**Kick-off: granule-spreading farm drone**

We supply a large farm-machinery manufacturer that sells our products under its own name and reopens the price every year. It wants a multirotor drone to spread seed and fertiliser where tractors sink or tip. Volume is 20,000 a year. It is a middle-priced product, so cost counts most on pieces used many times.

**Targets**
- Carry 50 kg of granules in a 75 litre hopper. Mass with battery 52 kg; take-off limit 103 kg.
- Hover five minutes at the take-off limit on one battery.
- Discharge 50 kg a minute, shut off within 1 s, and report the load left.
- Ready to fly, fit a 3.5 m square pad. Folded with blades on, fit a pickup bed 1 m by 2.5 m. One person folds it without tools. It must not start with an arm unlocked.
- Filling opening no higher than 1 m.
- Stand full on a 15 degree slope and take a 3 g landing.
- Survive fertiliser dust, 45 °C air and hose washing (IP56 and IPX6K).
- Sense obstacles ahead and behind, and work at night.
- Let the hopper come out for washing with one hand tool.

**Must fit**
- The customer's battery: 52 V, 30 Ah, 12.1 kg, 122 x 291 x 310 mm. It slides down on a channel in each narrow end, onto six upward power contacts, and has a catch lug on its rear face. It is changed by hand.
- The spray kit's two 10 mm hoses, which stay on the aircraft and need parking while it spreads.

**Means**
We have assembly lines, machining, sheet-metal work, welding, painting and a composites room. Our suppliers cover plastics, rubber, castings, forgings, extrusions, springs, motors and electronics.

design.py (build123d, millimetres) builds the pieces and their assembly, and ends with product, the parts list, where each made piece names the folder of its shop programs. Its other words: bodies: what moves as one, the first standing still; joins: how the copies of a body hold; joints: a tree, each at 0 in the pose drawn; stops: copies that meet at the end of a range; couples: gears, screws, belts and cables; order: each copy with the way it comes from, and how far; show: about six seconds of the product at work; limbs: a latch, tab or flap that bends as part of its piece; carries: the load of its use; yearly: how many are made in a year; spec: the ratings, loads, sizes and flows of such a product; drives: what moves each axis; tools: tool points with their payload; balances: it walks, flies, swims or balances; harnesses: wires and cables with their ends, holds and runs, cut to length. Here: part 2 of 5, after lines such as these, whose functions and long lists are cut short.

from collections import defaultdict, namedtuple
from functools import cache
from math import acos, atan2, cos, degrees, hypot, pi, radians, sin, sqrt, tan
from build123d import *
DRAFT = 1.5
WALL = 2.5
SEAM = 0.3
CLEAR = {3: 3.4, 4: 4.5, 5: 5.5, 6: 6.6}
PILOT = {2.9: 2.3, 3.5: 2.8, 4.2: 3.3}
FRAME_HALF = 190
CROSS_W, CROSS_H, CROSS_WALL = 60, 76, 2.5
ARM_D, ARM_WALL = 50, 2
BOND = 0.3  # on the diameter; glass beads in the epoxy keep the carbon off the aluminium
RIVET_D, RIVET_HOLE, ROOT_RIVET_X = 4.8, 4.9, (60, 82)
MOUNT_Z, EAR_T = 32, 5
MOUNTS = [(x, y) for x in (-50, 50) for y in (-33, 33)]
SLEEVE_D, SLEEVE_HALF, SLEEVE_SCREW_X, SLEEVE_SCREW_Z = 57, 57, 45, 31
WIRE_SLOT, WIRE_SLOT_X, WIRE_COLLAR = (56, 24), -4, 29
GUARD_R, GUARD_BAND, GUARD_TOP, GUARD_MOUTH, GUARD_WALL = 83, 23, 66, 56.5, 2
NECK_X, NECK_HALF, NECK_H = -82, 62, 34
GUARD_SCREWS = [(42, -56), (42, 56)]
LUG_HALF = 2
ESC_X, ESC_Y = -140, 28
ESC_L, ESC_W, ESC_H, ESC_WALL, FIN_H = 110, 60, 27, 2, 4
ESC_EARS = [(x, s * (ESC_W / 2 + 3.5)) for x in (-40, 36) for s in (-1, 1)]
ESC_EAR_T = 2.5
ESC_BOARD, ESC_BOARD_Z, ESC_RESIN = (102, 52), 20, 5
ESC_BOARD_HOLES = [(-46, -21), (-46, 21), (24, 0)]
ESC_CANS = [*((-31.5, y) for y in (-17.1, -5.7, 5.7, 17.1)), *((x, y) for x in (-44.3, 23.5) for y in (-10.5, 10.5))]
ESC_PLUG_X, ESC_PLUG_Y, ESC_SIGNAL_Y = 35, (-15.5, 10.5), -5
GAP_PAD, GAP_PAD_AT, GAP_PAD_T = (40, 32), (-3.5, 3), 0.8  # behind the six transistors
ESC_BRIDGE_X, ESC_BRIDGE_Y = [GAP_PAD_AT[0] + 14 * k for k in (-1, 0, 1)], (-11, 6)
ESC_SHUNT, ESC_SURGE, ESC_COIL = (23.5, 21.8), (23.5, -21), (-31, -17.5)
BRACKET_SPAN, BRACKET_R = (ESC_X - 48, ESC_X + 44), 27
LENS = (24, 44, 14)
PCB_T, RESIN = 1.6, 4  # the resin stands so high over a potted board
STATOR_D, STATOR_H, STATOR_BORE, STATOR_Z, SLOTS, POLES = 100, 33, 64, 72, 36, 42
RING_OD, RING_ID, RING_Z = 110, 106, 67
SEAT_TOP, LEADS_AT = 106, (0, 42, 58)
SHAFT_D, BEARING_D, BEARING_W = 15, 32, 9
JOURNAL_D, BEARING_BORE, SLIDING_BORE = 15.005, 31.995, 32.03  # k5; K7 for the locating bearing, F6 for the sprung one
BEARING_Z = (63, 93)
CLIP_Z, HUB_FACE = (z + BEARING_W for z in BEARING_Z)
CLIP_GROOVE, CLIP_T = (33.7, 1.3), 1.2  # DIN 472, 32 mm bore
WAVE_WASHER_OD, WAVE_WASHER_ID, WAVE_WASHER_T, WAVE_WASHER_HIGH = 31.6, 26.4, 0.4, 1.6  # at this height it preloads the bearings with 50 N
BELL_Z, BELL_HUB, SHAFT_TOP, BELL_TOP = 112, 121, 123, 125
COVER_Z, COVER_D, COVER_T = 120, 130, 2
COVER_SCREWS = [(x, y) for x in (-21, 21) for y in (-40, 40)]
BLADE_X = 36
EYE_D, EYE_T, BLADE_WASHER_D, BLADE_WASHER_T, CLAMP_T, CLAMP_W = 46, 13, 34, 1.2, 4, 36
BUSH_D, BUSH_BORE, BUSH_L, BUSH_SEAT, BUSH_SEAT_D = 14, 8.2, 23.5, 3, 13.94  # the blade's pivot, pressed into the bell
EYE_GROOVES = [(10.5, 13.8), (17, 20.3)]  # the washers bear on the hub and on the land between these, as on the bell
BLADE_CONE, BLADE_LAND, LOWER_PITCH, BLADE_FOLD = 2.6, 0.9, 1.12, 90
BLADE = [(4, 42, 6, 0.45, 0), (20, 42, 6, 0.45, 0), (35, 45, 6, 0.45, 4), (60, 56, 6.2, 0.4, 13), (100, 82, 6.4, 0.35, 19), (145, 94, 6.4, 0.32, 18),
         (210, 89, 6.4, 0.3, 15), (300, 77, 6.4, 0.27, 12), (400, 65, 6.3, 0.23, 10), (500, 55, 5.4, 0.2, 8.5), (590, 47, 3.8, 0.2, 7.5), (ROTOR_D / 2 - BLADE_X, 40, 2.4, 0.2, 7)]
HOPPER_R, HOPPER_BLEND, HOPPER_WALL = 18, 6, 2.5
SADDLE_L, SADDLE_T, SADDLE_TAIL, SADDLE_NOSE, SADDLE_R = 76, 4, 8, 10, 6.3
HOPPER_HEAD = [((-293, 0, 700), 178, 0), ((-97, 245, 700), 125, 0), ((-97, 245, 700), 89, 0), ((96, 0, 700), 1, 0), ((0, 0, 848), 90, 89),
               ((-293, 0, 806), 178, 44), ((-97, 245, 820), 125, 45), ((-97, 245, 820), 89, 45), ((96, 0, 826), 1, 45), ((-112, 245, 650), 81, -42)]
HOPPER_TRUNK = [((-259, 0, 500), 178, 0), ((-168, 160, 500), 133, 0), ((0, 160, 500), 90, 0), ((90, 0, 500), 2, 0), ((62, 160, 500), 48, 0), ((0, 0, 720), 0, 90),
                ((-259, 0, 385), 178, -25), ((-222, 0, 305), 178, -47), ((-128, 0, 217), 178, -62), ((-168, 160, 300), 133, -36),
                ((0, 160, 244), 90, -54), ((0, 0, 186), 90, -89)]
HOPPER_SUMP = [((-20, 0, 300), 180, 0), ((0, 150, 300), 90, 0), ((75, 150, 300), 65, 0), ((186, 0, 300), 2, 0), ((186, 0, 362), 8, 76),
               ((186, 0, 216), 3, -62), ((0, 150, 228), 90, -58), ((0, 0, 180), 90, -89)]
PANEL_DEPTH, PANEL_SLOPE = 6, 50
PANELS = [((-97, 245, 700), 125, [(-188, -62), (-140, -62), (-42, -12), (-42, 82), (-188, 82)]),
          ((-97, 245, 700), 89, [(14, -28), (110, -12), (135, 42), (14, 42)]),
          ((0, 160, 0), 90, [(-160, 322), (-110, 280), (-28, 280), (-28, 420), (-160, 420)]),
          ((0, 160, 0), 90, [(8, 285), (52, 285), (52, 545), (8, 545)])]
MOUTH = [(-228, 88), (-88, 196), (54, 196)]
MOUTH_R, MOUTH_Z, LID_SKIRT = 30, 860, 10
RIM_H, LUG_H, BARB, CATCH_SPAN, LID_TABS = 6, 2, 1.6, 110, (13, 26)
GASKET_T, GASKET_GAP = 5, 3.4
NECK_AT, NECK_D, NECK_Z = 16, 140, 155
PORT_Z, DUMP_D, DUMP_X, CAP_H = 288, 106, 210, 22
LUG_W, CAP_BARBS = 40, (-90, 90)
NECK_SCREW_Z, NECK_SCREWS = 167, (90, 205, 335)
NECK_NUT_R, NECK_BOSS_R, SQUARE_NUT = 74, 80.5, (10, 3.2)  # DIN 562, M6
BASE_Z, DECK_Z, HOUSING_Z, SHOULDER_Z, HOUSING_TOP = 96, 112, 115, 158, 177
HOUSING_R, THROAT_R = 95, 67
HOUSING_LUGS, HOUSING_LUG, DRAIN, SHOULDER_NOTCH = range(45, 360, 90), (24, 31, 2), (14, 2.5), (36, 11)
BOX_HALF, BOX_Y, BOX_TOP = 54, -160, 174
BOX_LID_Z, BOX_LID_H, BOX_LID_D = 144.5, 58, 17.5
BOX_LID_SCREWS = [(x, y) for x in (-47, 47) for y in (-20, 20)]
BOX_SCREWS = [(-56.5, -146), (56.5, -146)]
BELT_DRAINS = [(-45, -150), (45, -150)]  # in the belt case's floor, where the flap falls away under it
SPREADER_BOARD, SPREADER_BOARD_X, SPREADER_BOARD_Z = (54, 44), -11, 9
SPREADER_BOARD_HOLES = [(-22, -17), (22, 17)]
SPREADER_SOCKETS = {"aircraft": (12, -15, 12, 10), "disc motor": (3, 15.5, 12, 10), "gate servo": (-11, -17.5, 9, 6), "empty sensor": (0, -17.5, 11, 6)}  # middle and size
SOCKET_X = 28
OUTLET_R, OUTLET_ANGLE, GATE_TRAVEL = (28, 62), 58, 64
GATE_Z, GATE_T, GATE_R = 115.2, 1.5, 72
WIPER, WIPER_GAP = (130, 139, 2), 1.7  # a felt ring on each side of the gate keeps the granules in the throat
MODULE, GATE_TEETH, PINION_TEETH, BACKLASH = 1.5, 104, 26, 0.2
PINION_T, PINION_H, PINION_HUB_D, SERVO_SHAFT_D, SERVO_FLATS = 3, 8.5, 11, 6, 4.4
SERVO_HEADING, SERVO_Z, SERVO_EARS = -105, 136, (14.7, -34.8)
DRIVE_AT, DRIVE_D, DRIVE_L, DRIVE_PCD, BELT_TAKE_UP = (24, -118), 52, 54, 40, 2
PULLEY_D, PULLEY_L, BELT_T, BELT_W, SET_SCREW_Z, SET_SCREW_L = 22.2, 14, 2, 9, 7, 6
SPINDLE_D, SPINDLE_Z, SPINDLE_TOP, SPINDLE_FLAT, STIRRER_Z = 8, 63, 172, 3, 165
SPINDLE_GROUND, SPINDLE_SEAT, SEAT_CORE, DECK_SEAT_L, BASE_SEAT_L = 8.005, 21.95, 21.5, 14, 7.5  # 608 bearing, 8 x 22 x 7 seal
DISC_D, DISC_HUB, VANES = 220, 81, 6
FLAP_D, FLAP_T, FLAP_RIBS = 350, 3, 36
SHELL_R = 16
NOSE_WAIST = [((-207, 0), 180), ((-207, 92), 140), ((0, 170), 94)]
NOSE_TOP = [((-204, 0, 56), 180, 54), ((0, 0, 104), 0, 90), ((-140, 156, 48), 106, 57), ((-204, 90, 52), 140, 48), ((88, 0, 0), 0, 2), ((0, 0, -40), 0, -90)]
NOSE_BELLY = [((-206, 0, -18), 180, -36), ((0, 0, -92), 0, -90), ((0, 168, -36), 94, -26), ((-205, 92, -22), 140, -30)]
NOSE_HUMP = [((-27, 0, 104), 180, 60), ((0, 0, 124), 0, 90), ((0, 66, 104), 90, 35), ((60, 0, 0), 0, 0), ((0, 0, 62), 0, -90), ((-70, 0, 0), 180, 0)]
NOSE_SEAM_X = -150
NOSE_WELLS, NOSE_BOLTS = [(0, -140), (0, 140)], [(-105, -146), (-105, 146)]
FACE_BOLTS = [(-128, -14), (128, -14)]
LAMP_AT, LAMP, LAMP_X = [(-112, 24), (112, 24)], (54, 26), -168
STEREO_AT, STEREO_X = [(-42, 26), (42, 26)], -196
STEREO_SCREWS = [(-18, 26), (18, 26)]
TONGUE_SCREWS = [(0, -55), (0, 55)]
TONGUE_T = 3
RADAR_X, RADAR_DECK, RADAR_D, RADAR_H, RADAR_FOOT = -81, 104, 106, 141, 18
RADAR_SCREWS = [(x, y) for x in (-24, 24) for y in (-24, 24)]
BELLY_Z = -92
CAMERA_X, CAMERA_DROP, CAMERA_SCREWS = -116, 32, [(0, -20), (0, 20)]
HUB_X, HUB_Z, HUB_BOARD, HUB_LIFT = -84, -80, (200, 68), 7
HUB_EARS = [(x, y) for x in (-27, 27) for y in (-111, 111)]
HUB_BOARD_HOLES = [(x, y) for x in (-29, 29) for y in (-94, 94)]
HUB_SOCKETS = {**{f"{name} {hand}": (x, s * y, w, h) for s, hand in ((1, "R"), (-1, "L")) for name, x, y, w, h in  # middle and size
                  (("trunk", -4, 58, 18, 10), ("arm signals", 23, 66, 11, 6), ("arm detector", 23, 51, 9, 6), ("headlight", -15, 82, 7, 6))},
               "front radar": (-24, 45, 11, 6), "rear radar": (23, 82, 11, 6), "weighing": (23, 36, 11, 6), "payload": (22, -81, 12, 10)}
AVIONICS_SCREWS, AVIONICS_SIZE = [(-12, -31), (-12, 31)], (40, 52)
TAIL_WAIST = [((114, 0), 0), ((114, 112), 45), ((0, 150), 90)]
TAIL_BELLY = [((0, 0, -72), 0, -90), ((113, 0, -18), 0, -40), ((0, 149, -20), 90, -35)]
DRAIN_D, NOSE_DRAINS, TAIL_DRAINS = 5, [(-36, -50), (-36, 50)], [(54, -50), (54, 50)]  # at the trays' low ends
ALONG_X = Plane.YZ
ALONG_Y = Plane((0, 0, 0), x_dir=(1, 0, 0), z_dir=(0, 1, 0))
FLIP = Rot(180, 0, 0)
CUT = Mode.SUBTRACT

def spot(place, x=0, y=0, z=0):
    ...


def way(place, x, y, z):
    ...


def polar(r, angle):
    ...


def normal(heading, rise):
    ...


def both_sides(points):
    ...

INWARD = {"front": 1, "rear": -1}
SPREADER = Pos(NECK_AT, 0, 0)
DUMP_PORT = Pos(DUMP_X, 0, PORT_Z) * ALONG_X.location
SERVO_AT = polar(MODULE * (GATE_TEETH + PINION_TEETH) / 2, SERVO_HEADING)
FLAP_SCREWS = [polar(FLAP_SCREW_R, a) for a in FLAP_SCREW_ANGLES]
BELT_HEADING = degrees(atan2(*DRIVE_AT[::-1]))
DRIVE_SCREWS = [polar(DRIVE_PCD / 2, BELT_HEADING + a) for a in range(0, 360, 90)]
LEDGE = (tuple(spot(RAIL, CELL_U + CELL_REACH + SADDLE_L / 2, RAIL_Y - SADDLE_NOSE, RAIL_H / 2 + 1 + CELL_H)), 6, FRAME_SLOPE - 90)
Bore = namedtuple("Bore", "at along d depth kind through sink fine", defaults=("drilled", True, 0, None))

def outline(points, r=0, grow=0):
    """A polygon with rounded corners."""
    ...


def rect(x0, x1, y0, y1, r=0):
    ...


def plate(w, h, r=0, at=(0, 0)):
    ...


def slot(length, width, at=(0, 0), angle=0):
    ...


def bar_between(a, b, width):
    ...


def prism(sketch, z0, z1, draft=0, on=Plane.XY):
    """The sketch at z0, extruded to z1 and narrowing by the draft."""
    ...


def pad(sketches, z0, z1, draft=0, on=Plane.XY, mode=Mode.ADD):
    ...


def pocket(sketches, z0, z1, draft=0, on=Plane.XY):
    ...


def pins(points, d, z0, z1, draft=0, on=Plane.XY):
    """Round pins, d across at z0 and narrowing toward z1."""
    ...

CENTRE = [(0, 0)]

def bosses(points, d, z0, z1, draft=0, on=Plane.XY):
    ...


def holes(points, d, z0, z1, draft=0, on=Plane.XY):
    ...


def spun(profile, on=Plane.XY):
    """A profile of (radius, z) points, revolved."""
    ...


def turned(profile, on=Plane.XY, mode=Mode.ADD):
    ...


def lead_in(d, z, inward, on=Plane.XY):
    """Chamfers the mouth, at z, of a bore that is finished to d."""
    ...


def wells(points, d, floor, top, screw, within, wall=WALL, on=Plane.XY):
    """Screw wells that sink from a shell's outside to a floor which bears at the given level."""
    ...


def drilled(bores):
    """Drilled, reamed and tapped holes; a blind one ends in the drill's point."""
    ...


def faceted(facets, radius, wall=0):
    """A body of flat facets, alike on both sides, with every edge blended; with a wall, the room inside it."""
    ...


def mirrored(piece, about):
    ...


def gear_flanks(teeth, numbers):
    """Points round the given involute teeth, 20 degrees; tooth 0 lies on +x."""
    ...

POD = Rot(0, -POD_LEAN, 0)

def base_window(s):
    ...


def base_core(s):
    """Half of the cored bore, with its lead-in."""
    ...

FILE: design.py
@cache
def motor_base_casting():
    with BuildPart() as base:
        bosses(CENTRE, SLEEVE_D, -SLEEVE_HALF, SLEEVE_HALF, on=ALONG_X)
        for s in (1, -1):
            bosses([tuple(spot(POD, x, y, s * (MOUNT_Z - 6)))[:2] for x, y in MOUNTS], 9.2, 0, s * (MOUNT_Z + 5), 0.7)
            for x in (-50, 50):
                pad(plate(4, 66, at=(x - s * 1.5, 0)), 0, s * 24, 1)
            pad(slot(WIRE_SLOT[0] + 6, WIRE_SLOT[1] + 6, (WIRE_SLOT_X, 0)), s * 20, s * WIRE_COLLAR, 2, ALONG_Y)
        for x, y in GUARD_SCREWS:
            pad(rect(x - 7, x + 7, y / 2.5, y * 1.12, 3), -LUG_HALF, LUG_HALF, on=Plane(POD))
        add(prism(plate(300, 300), -MOUNT_Z, MOUNT_Z, on=Plane(POD)), mode=Mode.INTERSECT)
        for s in (1, -1):
            bosses([(SLEEVE_SCREW_X, 0)], 11, s * 20, s * SLEEVE_SCREW_Z, 3)
        for s in (1, -1):
            add(base_core(s), mode=CUT)
            add(base_window(s), mode=CUT)
    return base.part


MOTOR_BASE_BORES = [*(Bore(spot(POD, x, y, s * MOUNT_Z), way(POD, 0, 0, -s), 4, 11, "tapped", False) for s in (1, -1) for x, y in MOUNTS),
                    *(Bore(spot(POD, x, y, LUG_HALF), way(POD, 0, 0, -1), CLEAR[3], 2 * LUG_HALF) for x, y in GUARD_SCREWS),
                    *(Bore((SLEEVE_SCREW_X, 0, s * SLEEVE_SCREW_Z), (0, 0, -s), 4, SLEEVE_SCREW_Z - ARM_D / 2, "tapped") for s in (1, -1))]


def make_motor_base():
    with BuildPart() as base:
        add(motor_base_casting())
        holes(CENTRE, ARM_D + BOND, -SLEEVE_HALF, SLEEVE_HALF, on=ALONG_X)
        drilled(MOTOR_BASE_BORES)
    return base.part


def guard_body(inset):
    r, top = GUARD_R - inset, GUARD_MOUTH + 2.4 - 1.2 * inset
    with BuildPart() as body:
        with BuildSketch(Plane.XZ) as profile:
            Polygon((0, 0), (r, 0), (r - 1, GUARD_BAND - inset / 4), (top, GUARD_TOP), (0, GUARD_TOP), align=None)
            fillet(profile.vertices().sort_by(Axis.X)[-2], 12 - inset)
        revolve(axis=Axis.Z)
        neck = prism(rect(NECK_X - 20, -20, inset - NECK_HALF, NECK_HALF - inset), 0, NECK_H - inset, 2)
        add(neck.fillet(8 - inset, neck.edges().filter_by(Axis.X).group_by(Axis.Z)[-1]))
    return body.part


GUARD_END = Plane((NECK_X, 0, 0), z_dir=normal(0, -3))


def make_pod_guard():
    with BuildPart() as guard:
        add(guard_body(0))
        add(guard_body(GUARD_WALL), mode=CUT)
        split(bisect_by=GUARD_END)
        wells(GUARD_SCREWS, 9.5, LUG_HALF, GUARD_TOP, 3, guard_body(GUARD_WALL / 2), GUARD_WALL)
    return guard.part


def controller_bracket_section():
    ear = ESC_EARS[-1][1]
    with BuildSketch() as section:
        Circle(BRACKET_R)
        for s in (1, -1):
            add(rect(s * (ESC_Y - 2), s * ESC_Y, -ear, ear))
            add(rect(s * 20, s * ESC_Y, -11, 11))
            for t in (1, -1):
                add(rect(s * (ESC_Y - 5), s * ESC_Y, t * (ear - 3.5), t * (ear + 3.5), 1))
        Circle((ARM_D + BOND) / 2, mode=CUT)
    return section.sketch


CONTROLLER_BRACKET_BORES = [*(Bore((ESC_X + x, s * ESC_Y, z), (0, -s, 0), 3, 5, "tapped") for s in (1, -1) for x, z in ESC_EARS),
                            *(Bore((ESC_X, 0, s * BRACKET_R), (0, 0, -s), RIVET_HOLE, 2.5) for s in (1, -1))]


def make_controller_bracket():
    with BuildPart() as bracket:
        pad(controller_bracket_section(), *BRACKET_SPAN, on=ALONG_X)
        drilled(CONTROLLER_BRACKET_BORES)
    return bracket.part


def controller_room():
    return prism(plate(ESC_L - 2 * ESC_WALL, ESC_W - 2 * ESC_WALL, 1.5), 0, ESC_H - ESC_WALL, 2)


def controller_notches():
    """Openings for the plugs and for the lamp."""
    return [prism(rect(ESC_L / 2 - 8, ESC_L / 2 + 8, 3.2 - ESC_W / 2, ESC_W / 2 - 3.2), 0, ESC_H - ESC_WALL, 2), prism(rect(-ESC_L / 2 - 8, 5 - ESC_L / 2, -9, 9), 0, ESC_BOARD_Z - 1, 3)]


@cache
def controller_case_casting():
    with BuildPart() as case:
        pad(plate(ESC_L, ESC_W, 3), 0, ESC_H, DRAFT)
        fillet(case.edges().group_by(Axis.Z)[-1], 2)
        for x, y in ESC_EARS:
            pad(bar_between((x, y * 0.8), (x, y), 7.5), 0, ESC_EAR_T, 3)
        add(controller_room(), mode=CUT)
        pad([plate(2.2, ESC_W - 9, at=(x, 0)) for x in range(-16, 45, 6)], ESC_H, ESC_H + FIN_H, 3)
        bosses(ESC_BOARD_HOLES, 7.5, ESC_H - ESC_WALL, ESC_BOARD_Z, 3)
        pad(plate(GAP_PAD[0] + 1, GAP_PAD[1] + 1, 1, GAP_PAD_AT), ESC_H - ESC_WALL, ESC_BOARD_Z + GAP_PAD_T, 3)
        add(controller_notches(), mode=CUT)
        holes(ESC_EARS, CLEAR[3], 0, ESC_EAR_T)
    return case.part


CONTROLLER_CASE_BORES = [Bore((x, y, ESC_BOARD_Z), (0, 0, 1), 3, ESC_H + FIN_H * (x > 0) - ESC_BOARD_Z, "tapped") for x, y in ESC_BOARD_HOLES]


def make_controller_case():
    with BuildPart() as case:
        add(controller_case_casting())
        drilled(CONTROLLER_CASE_BORES)
    return case.part


def make_thermal_pad():
    """As squeezed between the board and the finned roof."""
    with BuildPart() as filler:
        pad(plate(*GAP_PAD, at=GAP_PAD_AT), ESC_BOARD_Z, ESC_BOARD_Z + GAP_PAD_T)
    return filler.part


def make_controller_potting():
    """Fills the case round both sides of the board; only the sockets and the capacitors' cans stand out of it."""
    face = ESC_BOARD_Z - PCB_T
    with BuildPart() as resin:
        add(controller_room())
        split(bisect_by=Plane.XY.offset(face - ESC_RESIN))
        add([controller_case_casting(), make_thermal_pad()], mode=CUT)
        pocket(plate(*ESC_BOARD), face, ESC_BOARD_Z)
        holes(ESC_BOARD_HOLES, 5.5, face, face - 3)
        holes(ESC_CANS, 10.4, face, 0)
        board, transistors = Plane(Pos(0, 0, ESC_BOARD_Z) * FLIP), [plate(10, 10.4, at=(x, y)) for x in ESC_BRIDGE_X for y in ESC_BRIDGE_Y]
        pocket([*transistors, plate(11.6, 7, at=ESC_SHUNT), plate(7.2, 6.2, at=ESC_SURGE)], PCB_T, PCB_T + 3, on=board)
        pocket(plate(7, 7, at=ESC_COIL), -3.6, 0, on=board)  # the small parts get no pockets
        pocket(rect(ESC_PLUG_X - 4, ESC_L, -ESC_BOARD[1] / 2, ESC_BOARD[1] / 2), face, 0)
        pocket(plate(16, 7, at=(ESC_L / 2 - 1, -ESC_SIGNAL_Y)), ESC_BOARD_Z - 0.5, ESC_H)
    return resin.part


def bare_board(sketch, points, d=3.2, thickness=PCB_T):
    with BuildPart() as board:
        extrude(sketch, thickness)
        holes(points, d, 0, thickness)
    return board.part


def spare_board(sketch, screws, sockets, on):
    """What a board, its screws and its sockets take out of the resin that is poured round them."""
    pocket(sketch, 0, PCB_T, on=on)
    holes(screws, 5.6, -7, PCB_T + 2.5, on=on)
    pocket([plate(w, h, at=(x, y)) for x, y, w, h in sockets.values()], PCB_T, 20, on=on)


def make_controller_board():
    return bare_board(plate(*ESC_BOARD), ESC_BOARD_HOLES)


@cache
def make_lamp_lens():
    with BuildPart() as lens:
        pad(plate(*LENS[:2], 5), 0, LENS[2], 6)
        fillet(lens.edges().group_by(Axis.Z)[-1], 3)
        offset(amount=-1.8, openings=lens.faces().sort_by(Axis.Z)[0])
    return lens.part


# ---------------------------------------------------------------- motor and rotor

@cache
def stator_seat_casting():
    with BuildPart() as seat:
        for x, y in MOUNTS[:2]:
            pad(bar_between((x, y), (-x, -y), 14), MOUNT_Z, MOUNT_Z + EAR_T, 3)
            rib = Plane((0, 0, MOUNT_Z + EAR_T), x_dir=(x, y, 0), z_dir=(0, 0, 1))
            add(prism(plate(120, 4), 0, 20, DRAFT, rib) & Solid.make_cone(54, 32, 20, rib))
        turned([(0, MOUNT_Z), (34.2, MOUNT_Z), (33.4, STATOR_Z + 0.5), (32.9, STATOR_Z + 0.5), (32.3, SEAT_TOP), (0, SEAT_TOP)])
        turned([(0, MOUNT_Z), (31.6, MOUNT_Z), (29, SEAT_TOP - 3), (19.8, SEAT_TOP - 3), (18.4, BEARING_Z[0] - 3), (13.5, BEARING_Z[0] - 3),
                (13.8, BEARING_Z[0] + 0.5), (14.8, BEARING_Z[0] + 0.5), (15.6, SEAT_TOP), (0, SEAT_TOP)], mode=CUT)
    return seat.part


STATOR_SEAT_BORES = [Bore((x, y, MOUNT_Z + EAR_T), (0, 0, -1), CLEAR[4], EAR_T) for x, y in MOUNTS]


def make_stator_seat():
    r, tight, bore = STATOR_BORE / 2 - 0.02, BEARING_BORE / 2, SLIDING_BORE / 2
    with BuildPart() as seat:
        add(stator_seat_casting())
        turned([(r, STATOR_Z), (40, STATOR_Z), (40, SEAT_TOP), (r - 0.4, SEAT_TOP), (r, SEAT_TOP - 0.4)], mode=CUT)
        turned([(0, BEARING_Z[0]), (tight, BEARING_Z[0]), (tight, CLIP_Z), (bore, CLIP_Z), (bore, SEAT_TOP - 0.4), (bore + 0.4, SEAT_TOP), (0, SEAT_TOP)], mode=CUT)
        holes(CENTRE, CLIP_GROOVE[0], CLIP_Z, CLIP_Z + CLIP_GROOVE[1])
        drilled(STATOR_SEAT_BORES)
    return seat.part


@cache
def make_stator_stack():
    with BuildPart() as stack:
        with BuildSketch(Plane.XY.offset(STATOR_Z)):
            Circle(36)
            with PolarLocations(42.5, SLOTS):
                Rectangle(14, 3.4)
            with PolarLocations(STATOR_D / 2 - 0.8, SLOTS):
                Rectangle(1.4, 6.6)
            Circle(STATOR_BORE / 2, mode=CUT)
        extrude(amount=STATOR_H)
    return stack.part


def make_stator_winding():
    with BuildPart() as winding:
        with BuildSketch(*(Plane((*polar(37, a), STATOR_Z + STATOR_H / 2), x_dir=(0, 0, 1), z_dir=normal(a, 0)) for a in range(0, 360, 360 // SLOTS))) as coil:
            Rectangle(STATOR_H + 7, 6.2)
            chamfer(coil.vertices(), 1.8)
            Rectangle(STATOR_H, 3.4, mode=CUT)
        extrude(amount=11)
        turned([(39, STATOR_Z - 6), (45, STATOR_Z - 6), (45, STATOR_Z - 3), (39, STATOR_Z - 3)])
        pad(slot(16, 6, LEADS_AT[:2]), LEADS_AT[2], STATOR_Z - 4)
    return winding.part


def make_magnet_ring():
    with BuildPart() as ring:
        turned([(RING_ID / 2, RING_Z), (RING_OD / 2, RING_Z), (RING_OD / 2, BELL_Z), (RING_ID / 2, BELL_Z)])
        with BuildSketch(Plane.XY.offset(STATOR_Z)):
            with PolarLocations(STATOR_D / 2 + 2, POLES):
                Rectangle(3, 6.2)
        extrude(amount=STATOR_H)
    return ring.part


BLADE_BOLTS = [(-BLADE_X, 0), (BLADE_X, 0)]
BELL_SPIGOT = RING_ID / 2 - 0.02


@cache
def motor_bell_casting():
    web, r, (inner, outer) = BELL_Z + 3, RING_OD / 2, EYE_GROOVES[0]
    with BuildPart() as bell:
        turned([(6.8, HUB_FACE - 0.5), (10, HUB_FACE - 0.5), (10.5, BELL_Z), (49.6, BELL_Z), (50, BELL_Z - 4), (BELL_SPIGOT + 0.4, BELL_Z - 4), (BELL_SPIGOT + 0.6, BELL_Z),
                (r, BELL_Z), (r - 0.2, web + 2), (r - 3, web + 2), (r - 3.5, web), (12, web), (11.5, BELL_HUB), (7.2, BELL_HUB)])
        bosses(BLADE_BOLTS, BLADE_WASHER_D, web, BELL_TOP, 2)
        pad([plate(18, 5, at=(x, y)) for x in (-17, 17) for y in (-5, 5)], web, COVER_Z - 0.5, 3)
        pad([plate(29, 5, 2, (x, y)) for x in (-21.5, 21.5) for y in (-5, 5)], BELL_Z, SEAT_TOP + 3, 3)
        for x, y in BLADE_BOLTS:
            turned([(inner, BELL_TOP), (inner + 0.4, web + 1), (outer - 0.4, web + 1), (outer, BELL_TOP)], on=Plane((x, y, 0)), mode=CUT)
        holes(BLADE_BOLTS, BUSH_D - 0.8, BELL_TOP, BELL_TOP - BUSH_SEAT + 0.4, 2)
        holes(BLADE_BOLTS, 6, BELL_TOP, BELL_Z, 2.5)
        bosses(COVER_SCREWS, 8, web, COVER_Z, 3)
        holes([polar(31, a + b) for a in (90, 270) for b in (-36, 0, 36)], 15, web, BELL_Z, 4)
    return bell.part


MOTOR_BELL_BORES = [*(Bore((x, y, BELL_TOP - BUSH_SEAT), (0, 0, -1), 8, BELL_TOP - BUSH_SEAT - BELL_Z, "tapped") for x, y in BLADE_BOLTS),
                    *(Bore((x, y, COVER_Z), (0, 0, -1), 3, COVER_Z - BELL_Z, "tapped") for x, y in COVER_SCREWS)]


def make_motor_bell():
    with BuildPart() as bell:
        add(motor_bell_casting())
        split(bisect_by=Plane.XY.offset(HUB_FACE))
        turned([(BELL_SPIGOT, HUB_FACE), (60, HUB_FACE), (60, BELL_Z), (BELL_SPIGOT, BELL_Z)], mode=CUT)
        holes(CENTRE, SHAFT_D, HUB_FACE, BELL_HUB)
        holes(BLADE_BOLTS, BUSH_SEAT_D, BELL_TOP, BELL_TOP - BUSH_SEAT)
        drilled(MOTOR_BELL_BORES)
    return bell.part


SHAFT_END = BEARING_Z[0] + 0.3
SHAFT_PROFILE = [(SHAFT_D / 2 - 0.5, SHAFT_END), (JOURNAL_D / 2, SHAFT_END + 0.5), (JOURNAL_D / 2, HUB_FACE), (SHAFT_D / 2 + 0.02, HUB_FACE + 1),
                 (SHAFT_D / 2 + 0.02, BELL_HUB), (9, BELL_HUB), (9, SHAFT_TOP)]
MOTOR_SHAFT_BORES = [Bore((0, 0, SHAFT_END), (0, 0, 1), 6, 13, "tapped", False)]


def make_motor_shaft():
    with BuildPart() as shaft:
        turned([(0, SHAFT_END), *SHAFT_PROFILE, (0, SHAFT_TOP)])
        drilled(MOTOR_SHAFT_BORES)
    return shaft.part


# bore, outside and length
OUTER_SPACER = (28, BEARING_D - 0.2, BEARING_Z[1] - CLIP_Z - CLIP_T - WAVE_WASHER_HIGH)
INNER_SPACER = (SHAFT_D + 0.2, 19.5, BEARING_Z[1] - CLIP_Z)
BLADE_BUSH, BUSH_CHAMFER = (BUSH_BORE, BUSH_D - 0.03, BUSH_L), 0.3


def make_bearing_spacer():
    """Stands on the circlip, and carries the wave washer under the sprung bearing's outer ring."""
    return ring(*OUTER_SPACER)


def make_inner_spacer():
    """The shaft screw clamps both inner rings and this against the bell's hub, so that none of its force passes through the balls."""
    return ring(*INNER_SPACER)


def make_blade_bush():
    """Bolted tight in its seat; it takes the blade's pull, and the bolt only tension."""
    with BuildPart() as bush:
        add(ring(*BLADE_BUSH))
        chamfer(bush.edges().filter_by(GeomType.CIRCLE).group_by(SortBy.RADIUS)[-1], BUSH_CHAMFER)
    return bush.part


def make_motor_cover():
    top, r = COVER_Z + COVER_T, COVER_D / 2
    with BuildPart() as cover:
        turned([(14, COVER_Z), (54, COVER_Z), (r - 2, COVER_Z - 4.5), (r - 1.9, COVER_Z - 6), (r, COVER_Z - 6), (r - 0.1, COVER_Z - 3.3), (54.5, top), (14, top)])
        holes(BLADE_BOLTS, BLADE_WASHER_D + 0.5, COVER_Z, top)
        holes(COVER_SCREWS, CLEAR[3], COVER_Z, top)
        holes(COVER_SCREWS, 6.72, top, top - 1.8, 45)  # ISO 10642 M3
    return cover.part


def blade_line(x, pitch, gain):
    """Height and slope of the chord at a station."""
    return max(x - BLADE[2][0], 0) * tan(radians(BLADE_CONE)), tan(radians(pitch * gain))


def blade_section(x, chord, thickness, crest, pitch, gain):
    rise, slope = blade_line(x, pitch, gain)
    width, stations = chord * cos(radians(pitch * gain)), (0, 0.02, 0.07, 0.16, 0.3, 0.48, 0.68, 0.86, 1)
    teardrop = lambda c: sqrt(c / crest) * ((1 - c) / (1 - crest)) ** ((1 - crest) / crest / 2)
    fullness = lambda c: 1 - abs(1 - teardrop(c)) ** (10 * crest - 1)
    skins = [[Vector(x, y, rise + slope * y + s * BLADE_LAND / 2 + share * (thickness - BLADE_LAND) * fullness(c))
              for c in stations for y in [width * (0.5 - c)]] for s, share in ((1, 0.6), (-1, -0.4))]
    spacing = [c ** 0.75 for c in stations]
    return Face(Wire([*(Edge.make_spline(skin, parameters=spacing) for skin in skins), *(Edge.make_line(skins[0][k], skins[1][k]) for k in (0, -1))]))


@cache
def blade(gain):
    """Turns anticlockwise from above, with its leading edge toward +y."""
    with BuildPart() as piece:
        loft([blade_section(*row, gain) for row in BLADE])
        for s in (1, -1):
            bosses(CENTRE, EYE_D, 0, s * EYE_T / 2, 2, Plane.XY.rotated((0, 0, 180)))
        for s in (1, -1):
            for inner, outer in EYE_GROOVES:
                turned([(inner, s * EYE_T / 2), (inner + 0.2, s * 2.3), (inner + 0.5, s * 2), (outer - 0.5, s * 2), (outer - 0.2, s * 2.3), (outer, s * EYE_T / 2)], mode=CUT)
            holes(CENTRE, BUSH_D + 0.15, 0, s * EYE_T / 2, -0.6)
    return piece.part


def make_upper_blade_ccw():
    return blade(1)


def make_upper_blade_cw():
    return mirrored(blade(1), Plane.XZ)


def make_lower_blade_ccw():
    return blade(LOWER_PITCH)


def make_lower_blade_cw():
    return mirrored(blade(LOWER_PITCH), Plane.XZ)


CLAMP_HOLES = {BUSH_D + 0.1: BLADE_BOLTS, 16: CENTRE}


def make_blade_clamp():
    with BuildPart() as clamp:
        extrude(slot(2 * BLADE_X + CLAMP_W, CLAMP_W), CLAMP_T)
        for d, points in CLAMP_HOLES.items():
            holes(points, d, 0, CLAMP_T)
    return clamp.part


# ---------------------------------------------------------------- hopper

@cache
def hopper_body(wall=0, beyond=0):
    """The hopper's outside, or the room inside its wall; the three mouths run on by beyond."""
    lobes = [faceted(HOPPER_HEAD + [LEDGE], HOPPER_R, wall), faceted(HOPPER_SUMP, HOPPER_R, wall), prism(mouth(-wall), MOUTH_Z - 30, MOUTH_Z - 1),
             *pins([(NECK_AT, 0)], NECK_D - 2 * wall, NECK_Z - beyond, NECK_Z + 60), *pins([(0, PORT_Z)], DUMP_D - 2 * wall, DUMP_X - 50, DUMP_X + beyond, on=ALONG_X)]
    with BuildPart() as body:
        add(faceted(HOPPER_TRUNK, HOPPER_R, wall))
        for lobe in lobes:
            add(lobe)
            fillet(body.edges(Select.NEW).sort_by(SortBy.LENGTH, reverse=True), HOPPER_BLEND + wall)
        for point, heading, points in PANELS:
            facet = Plane(point, x_dir=normal(heading - 90, 0), z_dir=normal(heading + 180, 0))
            panel = prism(outline(points, 14, wall / cos(radians(PANEL_SLOPE))), -1, PANEL_DEPTH + wall, PANEL_SLOPE, facet)
            panel = panel.fillet(HOPPER_BLEND + wall, panel.faces().sort_by(Axis(point, facet.z_dir))[-1].edges())
            add([panel, panel.mirror(Plane.XZ)], mode=CUT)
        pad(mouth(-wall), MOUTH_Z - 1, MOUTH_Z + beyond)
        foot = 0.25 * wall - RIM_H
        lug = [(-5, foot + 1), (-wall, foot), (LUG_H - wall, foot + 0.9 * wall), (LUG_H - wall, beyond), (-5, beyond)]
        ramps = outline(both_sides([(-1 - wall, LUG_W / 2 + 10), (LUG_H + 1 - wall, LUG_W / 2 - 10)]))
        for catch in CATCHES:
            add(prism(outline(lug), -LUG_W, LUG_W, on=Plane(Pos(0, 0, MOUTH_Z) * catch.location * Plane.XZ.location)) & prism(ramps, 0, 1000, on=catch))
        r = DUMP_D / 2 - 1.2 * wall
        ramps = outline(both_sides([(-36, r - 15), (-8, r + 4), (8, r + 4), (36, r - 15)]))
        add(spun([(DUMP_D / 2 + u, z) for u, z in lug], Plane(DUMP_PORT)) & prism(ramps, -20, 20, on=Plane(DUMP_PORT)))
    return body.part


HOPPER_BORES = [Bore(spot(SPREADER, *polar(NECK_D / 2, a), NECK_SCREW_Z), normal(a + 180, 0), 6.2, HOPPER_WALL + 0.5) for a in NECK_SCREWS]


def make_hopper():
    with BuildPart() as hopper:
        add(hopper_body())
        add(hopper_body(HOPPER_WALL, 1), mode=CUT)
        drilled(HOPPER_BORES)
    return hopper.part


def saddle_section():
    centre = Vector(SADDLE_NOSE, -SADDLE_R)
    with BuildSketch() as section:
        with Locations(centre):
            Circle(SADDLE_R)
            Circle(SADDLE_R - SADDLE_T, mode=CUT)
        add(outline([tuple(centre + p)[:2] for p in ((0, 0), polar(20, -25), (20, 20), (0, 20))]), mode=Mode.INTERSECT)
        add(rect(-SADDLE_TAIL, SADDLE_NOSE, -SADDLE_T, 0))
    return section.sketch


SADDLE_BORES = [Bore((0, 0, 0), (0, 0, -1), CLEAR[5], SADDLE_T, sink=11.2)]  # ISO 10642 M5


def make_hopper_saddle():
    """Spreads a load cell's force along the hopper's ledge; its round nose lies in the ledge's corner and locates the hopper."""
    with BuildPart() as saddle:
        pad(saddle_section(), -SADDLE_L / 2, SADDLE_L / 2, on=ALONG_X)
        drilled(SADDLE_BORES)
    return saddle.part


def mouth(grow):
    return outline(both_sides(MOUTH), MOUTH_R, grow)


CATCHES = [Plane((x, 0, 0), x_dir=(s, 0, 0)) for x, s in ((MOUTH[0][0], -1), (MOUTH[-1][0], 1))]


def catch_windows():
    return [prism(rect(0, LUG_H + 0.8, -12.5, 12.5), GASKET_GAP + 4, -RIM_H, 1, catch) for catch in CATCHES]

def make_hopper_lid():
    """A channel rim round a sunk panel; z = 0 is the hopper's mouth. Each barb sits on a springy band, which its tab pulls off the lug."""
    top, tip, band, half = GASKET_GAP + 2, LUG_H - BARB, LUG_H + 0.4, CATCH_SPAN / 2
    barb = outline([(band, GASKET_GAP), (band - 0.2, -RIM_H), (tip, -RIM_H), (tip + 0.05, -RIM_H - 0.6), (band + 0.3, -LID_SKIRT), (band + 1.5, -LID_SKIRT), (band + 1.5, GASKET_GAP)])
    with BuildPart() as lid:
        pad(mouth(13), -LID_SKIRT, top, 12)
        fillet(lid.edges().group_by(Axis.Z)[-1], 3)
        pocket(mouth(11), -LID_SKIRT, GASKET_GAP, 12)
        pad(mouth(-HOPPER_WALL - 0.6), GASKET_GAP, -14, 8)
        pocket(mouth(-HOPPER_WALL - 2.4), top, -12, 8)
        for catch, tab in zip(CATCHES, LID_TABS):
            add(prism(rect(band, 20, -half - 2, half + 2), GASKET_GAP, -LID_SKIRT, 1, catch) & prism(mouth(12), -LID_SKIRT, top, 12))
            pocket(rect(band + 2.5, 30, -half, half), top, -LID_SKIRT, 1, catch)
            pocket(rect(tip - 0.2, band, -half, half), top, GASKET_GAP, on=catch)
            pad(outline(both_sides([(band + 2, 12), (8, 12), (12, 40), (tab, 40)])), -LID_SKIRT, 2.5 - LID_SKIRT, on=catch)
            add(prism(barb, -13, 13, on=Plane(catch.location * Plane.XZ.location)) & prism(plate(20, 24), GASKET_GAP, -LID_SKIRT, 1, catch))
    return lid.part


def make_lid_gasket():
    with BuildPart() as gasket:
        pad(mouth(6), 0, GASKET_T)
        pocket(mouth(-HOPPER_WALL - 0.5), 0, GASKET_T)
        for catch in CATCHES:
            pocket(rect(LUG_H + 0.1, 8, -CATCH_SPAN / 2 - 3, CATCH_SPAN / 2 + 3), 0, GASKET_T, on=catch)
    return gasket.part


CAP_R, CAP_GRIP = DUMP_D / 2 + LUG_H, RIM_H + GASKET_GAP


def cap_windows():
    return [Rot(Z=a) * prism(rect(CAP_R - BARB - 0.4, CAP_R + 6, -7.6, 7.6), 4, -CAP_GRIP, 1) for a in CAP_BARBS]


def make_cap_gasket():
    return ring(2 * CAP_R - 18, 2 * CAP_R, GASKET_T)


def make_dump_cap():
    """Two barbs snap behind the neck's lugs; a quarter turn frees them."""
    r = CAP_R
    barb = outline([(r + 1.2, -CAP_GRIP), (r - BARB, -CAP_GRIP), (r - BARB + 0.05, -CAP_GRIP - 1), (r + 1.2, -CAP_GRIP - 8)])
    with BuildPart() as cap:
        turned([(0, 0), (r + 0.3, 0), (r + 1, -CAP_H), (r + 3.4, -CAP_H), (r + 2.6, 2), (r + 1.5, 3), (21, 3), (20.6, 7), (18.6, 7), (18.2, 3), (0, 3)])
        for a in range(0, 360, 60):
            pad(bar_between(polar(21, a), polar(r + 4.5, a), 3), 0, 7, 1)
            pad(bar_between(polar(r + 3.2, a), polar(r + 5, a), 4), -CAP_H, 1, 1)
        for a in CAP_BARBS:
            add(Rot(Z=a) * (prism(barb, -9, 9, on=Plane.XZ) & prism(rect(0, 2 * r, -7, 7), -CAP_GRIP, -CAP_H, 1)))
        add(cap_windows(), mode=CUT)
    return cap.part


# ---------------------------------------------------------------- spreader

def spreader_plan(r, inset, z0, z1, draft, mode=Mode.ADD):
    """The round body with the drive box on its left."""
    add(pins(CENTRE, 2 * (r - inset), z0, z1, draft), mode=mode)
    add(prism(rect(inset - BOX_HALF, BOX_HALF - inset, BOX_Y + inset, 0, 5 - inset), z0, z1, draft), mode=mode)


def outlet_points(heading):
    steps = [heading + OUTLET_ANGLE * k / 4 for k in range(-2, 3)]
    return [polar(OUTLET_R[0], steps[0]), *(polar(OUTLET_R[1], a) for a in steps), polar(OUTLET_R[0], steps[-1])]


BOX_FACE = Plane((0, BOX_Y, BOX_LID_Z), x_dir=(1, 0, 0), z_dir=(0, -1, 0))


def box_room():
    half = [(BOX_HALF - WALL, -30), (BOX_HALF - WALL, BOX_Y + 4.4), (44, BOX_Y + 4.4), (42, BOX_Y + 2.2)]
    return prism(outline([*half, *((-x, y) for x, y in reversed(half))]), HOUSING_Z, BOX_TOP - WALL, 1)


def box_openings():
    return [tool - box_room() for tool in (prism(plate(80, 46, 5), 0, -6, 2, BOX_FACE), *pins(BOX_LID_SCREWS, PILOT[2.9], 0, -9, on=BOX_FACE))]


def housing_drains():
    """Openings under the lugs, by which wash water and dust leave the gear room."""
    return [Rot(Z=a) * prism(rect(HOUSING_R - 8, HOUSING_R + 8, -DRAIN[0] / 2, DRAIN[0] / 2), HOUSING_Z, HOUSING_Z + DRAIN[1], 5) for a in HOUSING_LUGS]


@cache
def spreader_housing_moulding():
    socket, facings, (flats, thick) = NECK_D / 2 + 0.5, [Plane.XY.rotated((0, 0, a)) for a in NECK_SCREWS], SQUARE_NUT
    cone = lambda grow: spun([(0, HOUSING_Z), (HOUSING_R + grow, HOUSING_Z), (82 + grow, SHOULDER_Z), (0, SHOULDER_Z)])
    collar = lambda inset: pins(CENTRE, 2 * (socket + 4.2 - inset), SHOULDER_Z, HOUSING_Z, -1)[0]
    (lug_w, lug_h, lug_t), (notch_w, notch_h) = HOUSING_LUG, SHOULDER_NOTCH
    with BuildPart() as housing:
        add(cone(0))
        turned([(0, SHOULDER_Z), (socket + 4.2, SHOULDER_Z), (socket + 3.8, HOUSING_TOP), (0, HOUSING_TOP)])
        add([cone(lug_t) & Rot(Z=a) * prism(rect(socket, 120, -lug_w / 2, lug_w / 2), HOUSING_Z, HOUSING_Z + lug_h, 5) for a in HOUSING_LUGS])
        pad(rect(-BOX_HALF, BOX_HALF, BOX_Y - 10, -30), HOUSING_Z, BOX_TOP, 1)
        split(bisect_by=BOX_FACE, keep=Keep.BOTTOM)
        for facing in facings:
            pad(rect(socket, NECK_BOSS_R + 0.1, -8, 8), SHOULDER_Z - 1, HOUSING_TOP - 1, 0.6, facing)
        turned([(0, HOUSING_Z), (HOUSING_R - 2.6, HOUSING_Z), (80.2, SHOULDER_Z - WALL), (0, SHOULDER_Z - WALL)], mode=CUT)
        add(box_room(), mode=CUT)
        for s in (1, -1):
            add(cone(-1) & prism(rect(s * 50, s * 100, -notch_w / 2 - WALL, notch_w / 2 + WALL), SHOULDER_Z - 1, SHOULDER_Z - notch_h - WALL, 3) - collar(WALL))
            add(prism(rect(s * 50, s * 100, -notch_w / 2, notch_w / 2), SHOULDER_Z, SHOULDER_Z - notch_h, 1) - collar(0), mode=CUT)
        lip = GATE_Z + GATE_T + WIPER_GAP
        turned([(0, lip), (THROAT_R + 1.5, lip), (THROAT_R + 2.5, NECK_Z - 3), (socket + 3, NECK_Z - 2), (socket + 3.5, BOX_TOP), (0, BOX_TOP)])
        turned([(0, lip), (THROAT_R - 1, lip), (THROAT_R, NECK_Z - SEAM), (socket, NECK_Z - SEAM), (socket + 0.3, HOUSING_TOP - 2),
                (socket + 1.3, HOUSING_TOP), (0, HOUSING_TOP)], mode=CUT)
        for facing in facings:
            pocket(rect(NECK_NUT_R - 0.1, NECK_NUT_R + thick, -flats / 2 - 0.1, flats / 2 + 0.1), NECK_SCREW_Z - flats / 2, HOUSING_TOP, -0.6, facing)
        bosses(FLAP_SCREWS + BOX_SCREWS, 9, HOUSING_Z, HOUSING_Z + 15, 1)
        servo = [(SERVO_AT[0], SERVO_AT[1] + y) for y in SERVO_EARS]
        bosses(servo, 6.3, BOX_TOP - 1, SERVO_Z, 0.5)
        holes(servo, PILOT[2.9], SERVO_Z, SERVO_Z + 7.5)
        holes(FLAP_SCREWS + BOX_SCREWS, PILOT[4.2], HOUSING_Z, HOUSING_Z + 15, 0.6)
        add(box_openings(), mode=CUT)
    return housing.part


SENSOR_Z, SENSOR_HEAD, SENSOR_L, SENSOR_PITCH = 135, 2.2, 26, 1  # M8 x 1 barrel
SPREADER_HOUSING_BORES = [*(Bore((*polar(NECK_BOSS_R, a), NECK_SCREW_Z), normal(a + 180, 0), 6.2, NECK_BOSS_R - NECK_D / 2) for a in NECK_SCREWS),
                          Bore((0, -THROAT_R - 2.2, SENSOR_Z), (0, 1, 0), 8, 3, "tapped", fine=SENSOR_PITCH)]


def make_spreader_housing():
    with BuildPart() as housing:
        add(spreader_housing_moulding())
        drilled(SPREADER_HOUSING_BORES)
    return housing.part


@cache
def spreader_deck_moulding():
    with BuildPart() as deck:
        spreader_plan(HOUSING_R + 1, 0, DECK_Z, HOUSING_Z, 2)
        bosses(CENTRE, 28, HOUSING_Z, DECK_Z + 16.5, 1)
        bosses(FLAP_SCREWS + BOX_SCREWS, 10, DECK_Z, HOUSING_Z, 2)
        holes(CENTRE, SEAT_CORE, DECK_Z, DECK_Z + DECK_SEAT_L, 0.6)
        lead_in(SPINDLE_SEAT, DECK_Z, 1)
        holes(CENTRE, 12, DECK_Z, DECK_Z + 17)
        for heading in (0, 180):
            pocket(outline(outlet_points(heading), 2), DECK_Z, HOUSING_Z)
        inner, outer, floor = WIPER[0] / 2, WIPER[1] / 2, GATE_Z - WIPER_GAP
        turned([(inner - 0.3, HOUSING_Z), (inner - 0.1, floor), (outer + 0.1, floor), (outer + 0.3, HOUSING_Z)], mode=CUT)
        holes([DRIVE_AT], 27, DECK_Z, HOUSING_Z)
        # the motor slides in these slots to tension the belt
        pocket([slot(CLEAR[4] + BELT_TAKE_UP, CLEAR[4], (DRIVE_AT[0] + x, DRIVE_AT[1] + y), BELT_HEADING) for x, y in DRIVE_SCREWS], DECK_Z, HOUSING_Z)
        holes(FLAP_SCREWS + BOX_SCREWS, CLEAR[4], DECK_Z, HOUSING_Z)
    return deck.part


def make_spreader_deck():
    with BuildPart() as deck:
        add(spreader_deck_moulding())
        holes(CENTRE, SPINDLE_SEAT, DECK_Z, DECK_Z + DECK_SEAT_L)
    return deck.part


@cache
def spreader_base_moulding():
    """The belt case, with two chutes through it."""
    floor = BASE_Z + WALL
    with BuildPart() as base:
        spreader_plan(HOUSING_R + 2, 0, DECK_Z, BASE_Z, DRAFT)
        spreader_plan(HOUSING_R + 2, WALL, DECK_Z, floor, DRAFT, CUT)
        for heading in (0, 180):
            pad(outline(outlet_points(heading), 2, 3.4), floor, DECK_Z, 1)
            pocket(outline(outlet_points(heading), 2, 1), BASE_Z, DECK_Z, 1)
        bosses(CENTRE, 28, BASE_Z, BASE_Z - 7.5, 2)
        holes(CENTRE, SEAT_CORE, floor, floor - BASE_SEAT_L, 0.6)
        lead_in(SPINDLE_SEAT, floor, -1)
        holes(CENTRE, 17, BASE_Z - 8, floor)
        bosses(FLAP_SCREWS + BOX_SCREWS, 10.4, DECK_Z, BASE_Z, 1)
        holes(FLAP_SCREWS + BOX_SCREWS, CLEAR[4], BASE_Z, DECK_Z, -0.6)
        holes(BELT_DRAINS, DRAIN_D, BASE_Z, floor, -DRAFT)
    return base.part


def make_spreader_base():
    with BuildPart() as base:
        add(spreader_base_moulding())
        holes(CENTRE, SPINDLE_SEAT, BASE_Z + WALL, BASE_Z + WALL - BASE_SEAT_L)
    return base.part


def lid_room():
    return prism(plate(80, BOX_LID_H - 8, 4), 0, BOX_LID_D - WALL, 2)


def make_drive_lid():
    with BuildPart() as lid:
        pad(plate(2 * BOX_HALF - 1, BOX_LID_H, 5), 0, 3, 2)
        pad(plate(85, BOX_LID_H - 3, 6), 3, BOX_LID_D, 2)
        fillet(lid.edges().group_by(Axis.Z)[-1], 3)
        add(lid_room(), mode=CUT)
        posts = [(SPREADER_BOARD_X + x, -y) for x, y in SPREADER_BOARD_HOLES]
        bosses(posts, 6, BOX_LID_D - WALL, SPREADER_BOARD_Z, 1)
        holes(posts, PILOT[2.9], SPREADER_BOARD_Z, BOX_LID_D - 1.5)
        holes(BOX_LID_SCREWS, 3.2, 0, 3)
        holes([(SOCKET_X, 0)], 12.2, BOX_LID_D - WALL, BOX_LID_D)  # M12 panel socket
    return lid.part


def make_spreader_board():
    return bare_board(plate(*SPREADER_BOARD), SPREADER_BOARD_HOLES)


SPREADER_BOARD_SEAT = Pos(SPREADER_BOARD_X, 0, SPREADER_BOARD_Z) * FLIP


def make_spreader_potting():
    seat = Plane(SPREADER_BOARD_SEAT)
    with BuildPart() as resin:
        add(lid_room())
        split(bisect_by=seat.offset(PCB_T + RESIN), keep=Keep.BOTTOM)
        add(make_drive_lid(), mode=CUT)
        holes([(SOCKET_X, 0)], 17.4, 0, BOX_LID_D)
        spare_board(plate(*SPREADER_BOARD), SPREADER_BOARD_HOLES, SPREADER_SOCKETS, seat)
    return resin.part


GATE_HOLE = 28.4


def gate_points():
    """The gate's rim, with a toothed sector; tooth 0 points at the servo when the gate is open."""
    teeth = gear_flanks(GATE_TEETH, range(-21, 3))
    return [*teeth, *(polar(GATE_R, a) for a in range(12, 284, 4))]


def make_gate():
    with BuildPart() as gate:
        with BuildSketch():
            Circle(GATE_R)
            rim = gate_points()
            add(outline([(0, 0), rim[-1], *(p for p in rim if hypot(*p) > GATE_R + 1), polar(GATE_R, 12)]))
            Circle(GATE_HOLE / 2, mode=CUT)
            for heading in (0, 180):
                add(outline(outlet_points(heading - SERVO_HEADING), 2), mode=CUT)
        extrude(amount=GATE_T)
    return gate.part


def make_gate_wiper():
    return ring(*WIPER)


def servo_end(play=0):
    """The servo's 6 mm shaft end with two flats."""
    with BuildSketch() as end:
        Circle(SERVO_SHAFT_D / 2 + play)
        Rectangle(SERVO_FLATS + 2 * play, 2 * SERVO_SHAFT_D, mode=Mode.INTERSECT)
    return end.sketch


def pinion_outline():
    return outline(gear_flanks(PINION_TEETH, range(PINION_TEETH)))


def make_gate_pinion():
    with BuildPart() as pinion:
        extrude(pinion_outline(), PINION_T)
        bosses(CENTRE, PINION_HUB_D, PINION_T, PINION_H, 1)
        pocket(servo_end(0.06), 0, PINION_H)
    return pinion.part


SPINDLE_BORES = [Bore((0, 0, SPINDLE_Z), (0, 0, 1), 4, 10, "tapped", False), Bore((SPINDLE_D / 2, 0, STIRRER_Z), (-1, 0, 0), 3.97, SPINDLE_D, "reamed")]


def shaft_flat(z0, z1):
    pocket(rect(SPINDLE_FLAT, SPINDLE_D, -SPINDLE_D, SPINDLE_D), z0, z1)


def make_spindle():
    with BuildPart() as spindle:
        bosses(CENTRE, SPINDLE_GROUND, SPINDLE_Z, SPINDLE_TOP)
        chamfer(spindle.edges().filter_by(GeomType.CIRCLE), 0.3)
        shaft_flat(SPINDLE_Z, DISC_HUB)
        shaft_flat(DECK_Z - PULLEY_L, DECK_Z)
        drilled(SPINDLE_BORES)
    return spindle.part


def make_spreading_disc():
    floor = SPINDLE_Z - 0.3
    with BuildPart() as disc:
        bosses(CENTRE, DISC_D, floor - 3, floor, 2)
        bosses(CENTRE, 15, floor, DISC_HUB, 1)
        for a in range(0, 360, 360 // VANES):
            pad(bar_between(polar(22, a + 25), polar(DISC_D / 2 - 3, a), 2.6), floor, DISC_HUB - 2, 1)
        add(pins(CENTRE, SPINDLE_D + 0.1, floor, DISC_HUB)[0] & prism(rect(-10, SPINDLE_FLAT + 0.05, -10, 10), floor, DISC_HUB), mode=CUT)
        holes(CENTRE, CLEAR[4], floor - 3, floor)
    return disc.part


def make_flap():
    r, knee, drop = FLAP_D / 2, 125, 21
    with BuildPart() as flap:
        bead = [(knee - 5, BASE_Z), (knee - 4.5, BASE_Z + 2), (knee - 2.5, BASE_Z + 2), (knee - 2, BASE_Z)]
        rim = [(r - 3, BASE_Z - drop + 1), (r - 2.6, BASE_Z - drop + 4), (r - 0.3, BASE_Z - drop + 4), (r, BASE_Z - drop - FLAP_T), (r - 3, BASE_Z - drop - FLAP_T)]
        turned([(76, BASE_Z), *bead, (knee, BASE_Z), *rim, (knee - 1, BASE_Z - FLAP_T), (76, BASE_Z - FLAP_T)])
        pocket(rect(-BOX_HALF - 2, BOX_HALF + 2, BOX_Y, 0), BASE_Z + 2, BASE_Z, 10)
        rib = prism(outline([(knee + 1, BASE_Z - 1.5), (knee + 6, BASE_Z - 0.5), (r - 4, BASE_Z - drop + 4), (r - 3.5, BASE_Z - drop)]), -1.2, 1.2, on=Plane.XZ)
        with PolarLocations(0, FLAP_RIBS, 5):
            add(rib)
        holes(FLAP_SCREWS, CLEAR[4], BASE_Z - FLAP_T, BASE_Z)
    return flap.part


# ---------------------------------------------------------------- nose and tail

def waisted(waist, facets, wall):
    """A shell body whose widest line lies on z = 0."""
    return faceted([((x, y, 0), heading, rise) for (x, y), heading in waist for rise in (3, -3)] + facets, SHELL_R, wall)


def behind_seam(gap):
    """All that lies behind the front cover."""
    return prism(outline([(NOSE_SEAM_X + gap, 0), (NOSE_SEAM_X + gap + 10, 200), (300, 200), (300, -200), (NOSE_SEAM_X + gap + 10, -200)]), -300, 300, on=Plane.XZ)


@cache
def nose_top_body(wall):
    hopper = outline(both_sides([(16, 112), (150, 206), (300, 206)]), 20, wall)
    with BuildPart() as body:
        add(waisted(NOSE_WAIST, NOSE_TOP, wall))
        add(faceted(NOSE_HUMP, SHELL_R, wall))
        pocket(hopper, 130, -50, 1)
    return body.part


def tube_notches(end, up):
    """What the cross tube takes out of an upper or lower shell."""
    s = INWARD[end]
    reach = CROSS_H / 2 + (0.5 if up > 0 else 0)
    step = [(30, reach), (120, reach + 20)] if (end, up) == ("front", 1) else [(120, reach)]
    tube = [(-CROSS_W / 2 - 2.5, -1), (-CROSS_W / 2 - 0.5, reach), *step, (124, -1)]
    return [prism(outline([(s * x, up * z) for x, z in tube]), -FRAME_HALF, FRAME_HALF, on=Plane.XZ)]


def nose_notches():
    return [*tube_notches("front", 1), prism(rect(5, 40, -16, 16), 0, 62, 3)]


def make_nose_shell():
    with BuildPart() as shell:
        add(nose_top_body(0))
        add(nose_top_body(WALL), mode=CUT)
        split(bisect_by=Plane.XY)
        add(behind_seam(0), mode=Mode.INTERSECT)
        add(nose_notches(), mode=CUT)
        wells(NOSE_WELLS, 10, CROSS_H / 2, 130, 4, nose_top_body(WALL / 2))
        wells(NOSE_BOLTS, 10, 0, 130, 4, nose_top_body(WALL / 2))
        holes([(RADAR_X + x, y) for x, y in RADAR_SCREWS], CLEAR[4], RADAR_DECK - WALL, RADAR_DECK)
        holes([(RADAR_X, 0)], 30, RADAR_DECK - WALL, RADAR_DECK)
    return shell.part


@cache
def tray_body(end, wall):
    waist, belly = (NOSE_WAIST, NOSE_BELLY) if end == "front" else (TAIL_WAIST, TAIL_BELLY)
    s, back = INWARD[end], 90 - 90 * INWARD[end]
    body = waisted(waist, belly + [((0, 0, 40), 0, 90), ((s * 40, 0, 0), back, 0)], wall)
    return body.split(Plane((-s * (CROSS_W / 2 - 4 + wall), 0, -CROSS_H / 2), z_dir=normal(back, -3)), Keep.BOTTOM)


def tray(end):
    """A lower shell, with a tongue that is screwed under the cross tube."""
    s, under = INWARD[end], -CROSS_H / 2
    with BuildPart() as shell:
        add(tray_body(end, 0))
        add(tray_body(end, WALL), mode=CUT)
        split(bisect_by=Plane.XY, keep=Keep.BOTTOM)
        add(tube_notches(end, -1), mode=CUT)
        pad(rect(-s * 28, s * 10, -70, 70, 2), under, under - TONGUE_T)
        for y in (-66, -42, 42, 66):
            add(prism(outline([(-s * 28, under - 1), (s * 8, under - 1), (-s * 28, under - 22)]), -100, 100, on=Plane.XZ) & prism(plate(100, 2.4, at=(0, y)), under, under - 25, 1))
        holes(TONGUE_SCREWS, CLEAR[4], under, under - TONGUE_T)
    return shell.part


FACE_LUG_X = NOSE_SEAM_X + 6


@cache
def nose_tray_moulding():
    floor = BELLY_Z + WALL
    posts = [(HUB_X + x, y) for x, y in HUB_EARS]
    with BuildPart() as shell:
        add(tray("front"))
        add(behind_seam(0), mode=Mode.INTERSECT)
        wells(NOSE_BOLTS, 12, 0, BELLY_Z, 4, tray_body("front", WALL / 2))
        for y, _ in FACE_BOLTS:
            add(prism(rect(FACE_LUG_X - 0.6, FACE_LUG_X + 4.6, y * 0.93, y * 1.4), BELLY_Z + 10, -3, 0.5) & tray_body("front", WALL / 2))
        bosses(posts, 8, floor - 1, HUB_Z, 1)
        holes(posts, PILOT[3.5], HUB_Z, floor)
        holes([(CAMERA_X + x, y) for x, y in CAMERA_SCREWS], CLEAR[3], BELLY_Z, floor)
        holes([(CAMERA_X - 15, 0)], 14, BELLY_Z, floor)
        holes(NOSE_DRAINS, DRAIN_D, BELLY_Z, floor)
    return shell.part


NOSE_TRAY_BORES = [Bore((FACE_LUG_X, y, z), (1, 0, 0), 5, 4.2) for y, z in FACE_BOLTS]


def make_nose_tray():
    with BuildPart() as shell:
        add(nose_tray_moulding())
        drilled(NOSE_TRAY_BORES)
    return shell.part


def make_front_cover():
    body = lambda wall: waisted(NOSE_WAIST, NOSE_TOP[:-1] + NOSE_BELLY, wall)
    middle = body(WALL / 2)
    with BuildPart() as cover:
        add(body(0))
        add(body(WALL), mode=CUT)
        add(behind_seam(-SEAM), mode=CUT)
        for at in LAMP_AT:
            add(prism(slot(LAMP[0] + 7, LAMP[1] + 7, at), -215, LAMP_X + WALL, 1, ALONG_X) & middle)
            pocket(slot(LAMP[0] + 2.4, LAMP[1] + 2.4, at), -215, LAMP_X, 1, ALONG_X)
            holes([at], 12, LAMP_X, LAMP_X + WALL, on=ALONG_X)
            holes([(at[0] + s * 17, at[1]) for s in (1, -1)], CLEAR[3], LAMP_X, LAMP_X + WALL, on=ALONG_X)
        for boss in pins(STEREO_AT, 19, STEREO_X, -215, -10, ALONG_X) + pins(STEREO_SCREWS, 6, STEREO_X, -215, -1, ALONG_X):
            add(boss & middle)
        holes(STEREO_AT, 14.5, STEREO_X, -215, -10, ALONG_X)
        holes(STEREO_SCREWS, PILOT[2.9], STEREO_X, STEREO_X - 7.5, on=ALONG_X)
        wells(FACE_BOLTS, 9, FACE_LUG_X, -215, 4, middle, on=ALONG_X)
    return cover.part


HUB_CARRIER = (HUB_BOARD[1] + 7, HUB_BOARD[0] + 7, HUB_LIFT + PCB_T + RESIN + 0.9)


def hub_room():
    w, length, rim = HUB_CARRIER
    return prism(plate(w - 4.4, length - 4.4, 2), rim, 2, 1)


def make_hub_carrier():
    w, length, rim = HUB_CARRIER
    posts = HUB_BOARD_HOLES + AVIONICS_SCREWS
    with BuildPart() as carrier:
        pad(plate(w, length, 4), 0, rim, 1)
        for x, y in HUB_EARS:
            pad(bar_between((x, y * 0.9), (x, y), 14), 0, WALL)
        add(hub_room(), mode=CUT)
        for y in (-75, -50, 0, 50, 75):
            pad(plate(w - 3, 1.5, at=(0, y)), 2, 4)
        bosses(posts, 6.4, 2, HUB_LIFT, 1)
        holes(posts, PILOT[2.9], 0, HUB_LIFT)
        holes(HUB_EARS, 3.9, 0, WALL)
    return carrier.part


def make_cable_board():
    return bare_board(plate(*HUB_BOARD[::-1]), HUB_BOARD_HOLES + AVIONICS_SCREWS)


def make_hub_potting():
    seat = Plane.XY.offset(HUB_LIFT)
    with BuildPart() as resin:
        add(hub_room())
        split(bisect_by=seat.offset(PCB_T + RESIN), keep=Keep.BOTTOM)
        add(make_hub_carrier(), mode=CUT)
        spare_board(plate(*HUB_BOARD[::-1]), HUB_BOARD_HOLES + AVIONICS_SCREWS, HUB_SOCKETS, seat)
        pocket([plate(*AVIONICS_SIZE, 5, (AVIONICS_SCREWS[0][0], 0)), bar_between(*AVIONICS_SCREWS, 9)], PCB_T, 20, on=seat)
    return resin.part


@cache
def make_radome():
    with BuildPart() as radome:
        bosses(CENTRE, RADAR_D + 1, RADAR_FOOT, RADAR_H, 0.7)
        fillet(radome.edges().sort_by(Axis.Z)[-1], 8)
        offset(amount=-2, openings=radome.faces().sort_by(Axis.Z)[0])
    return radome.part
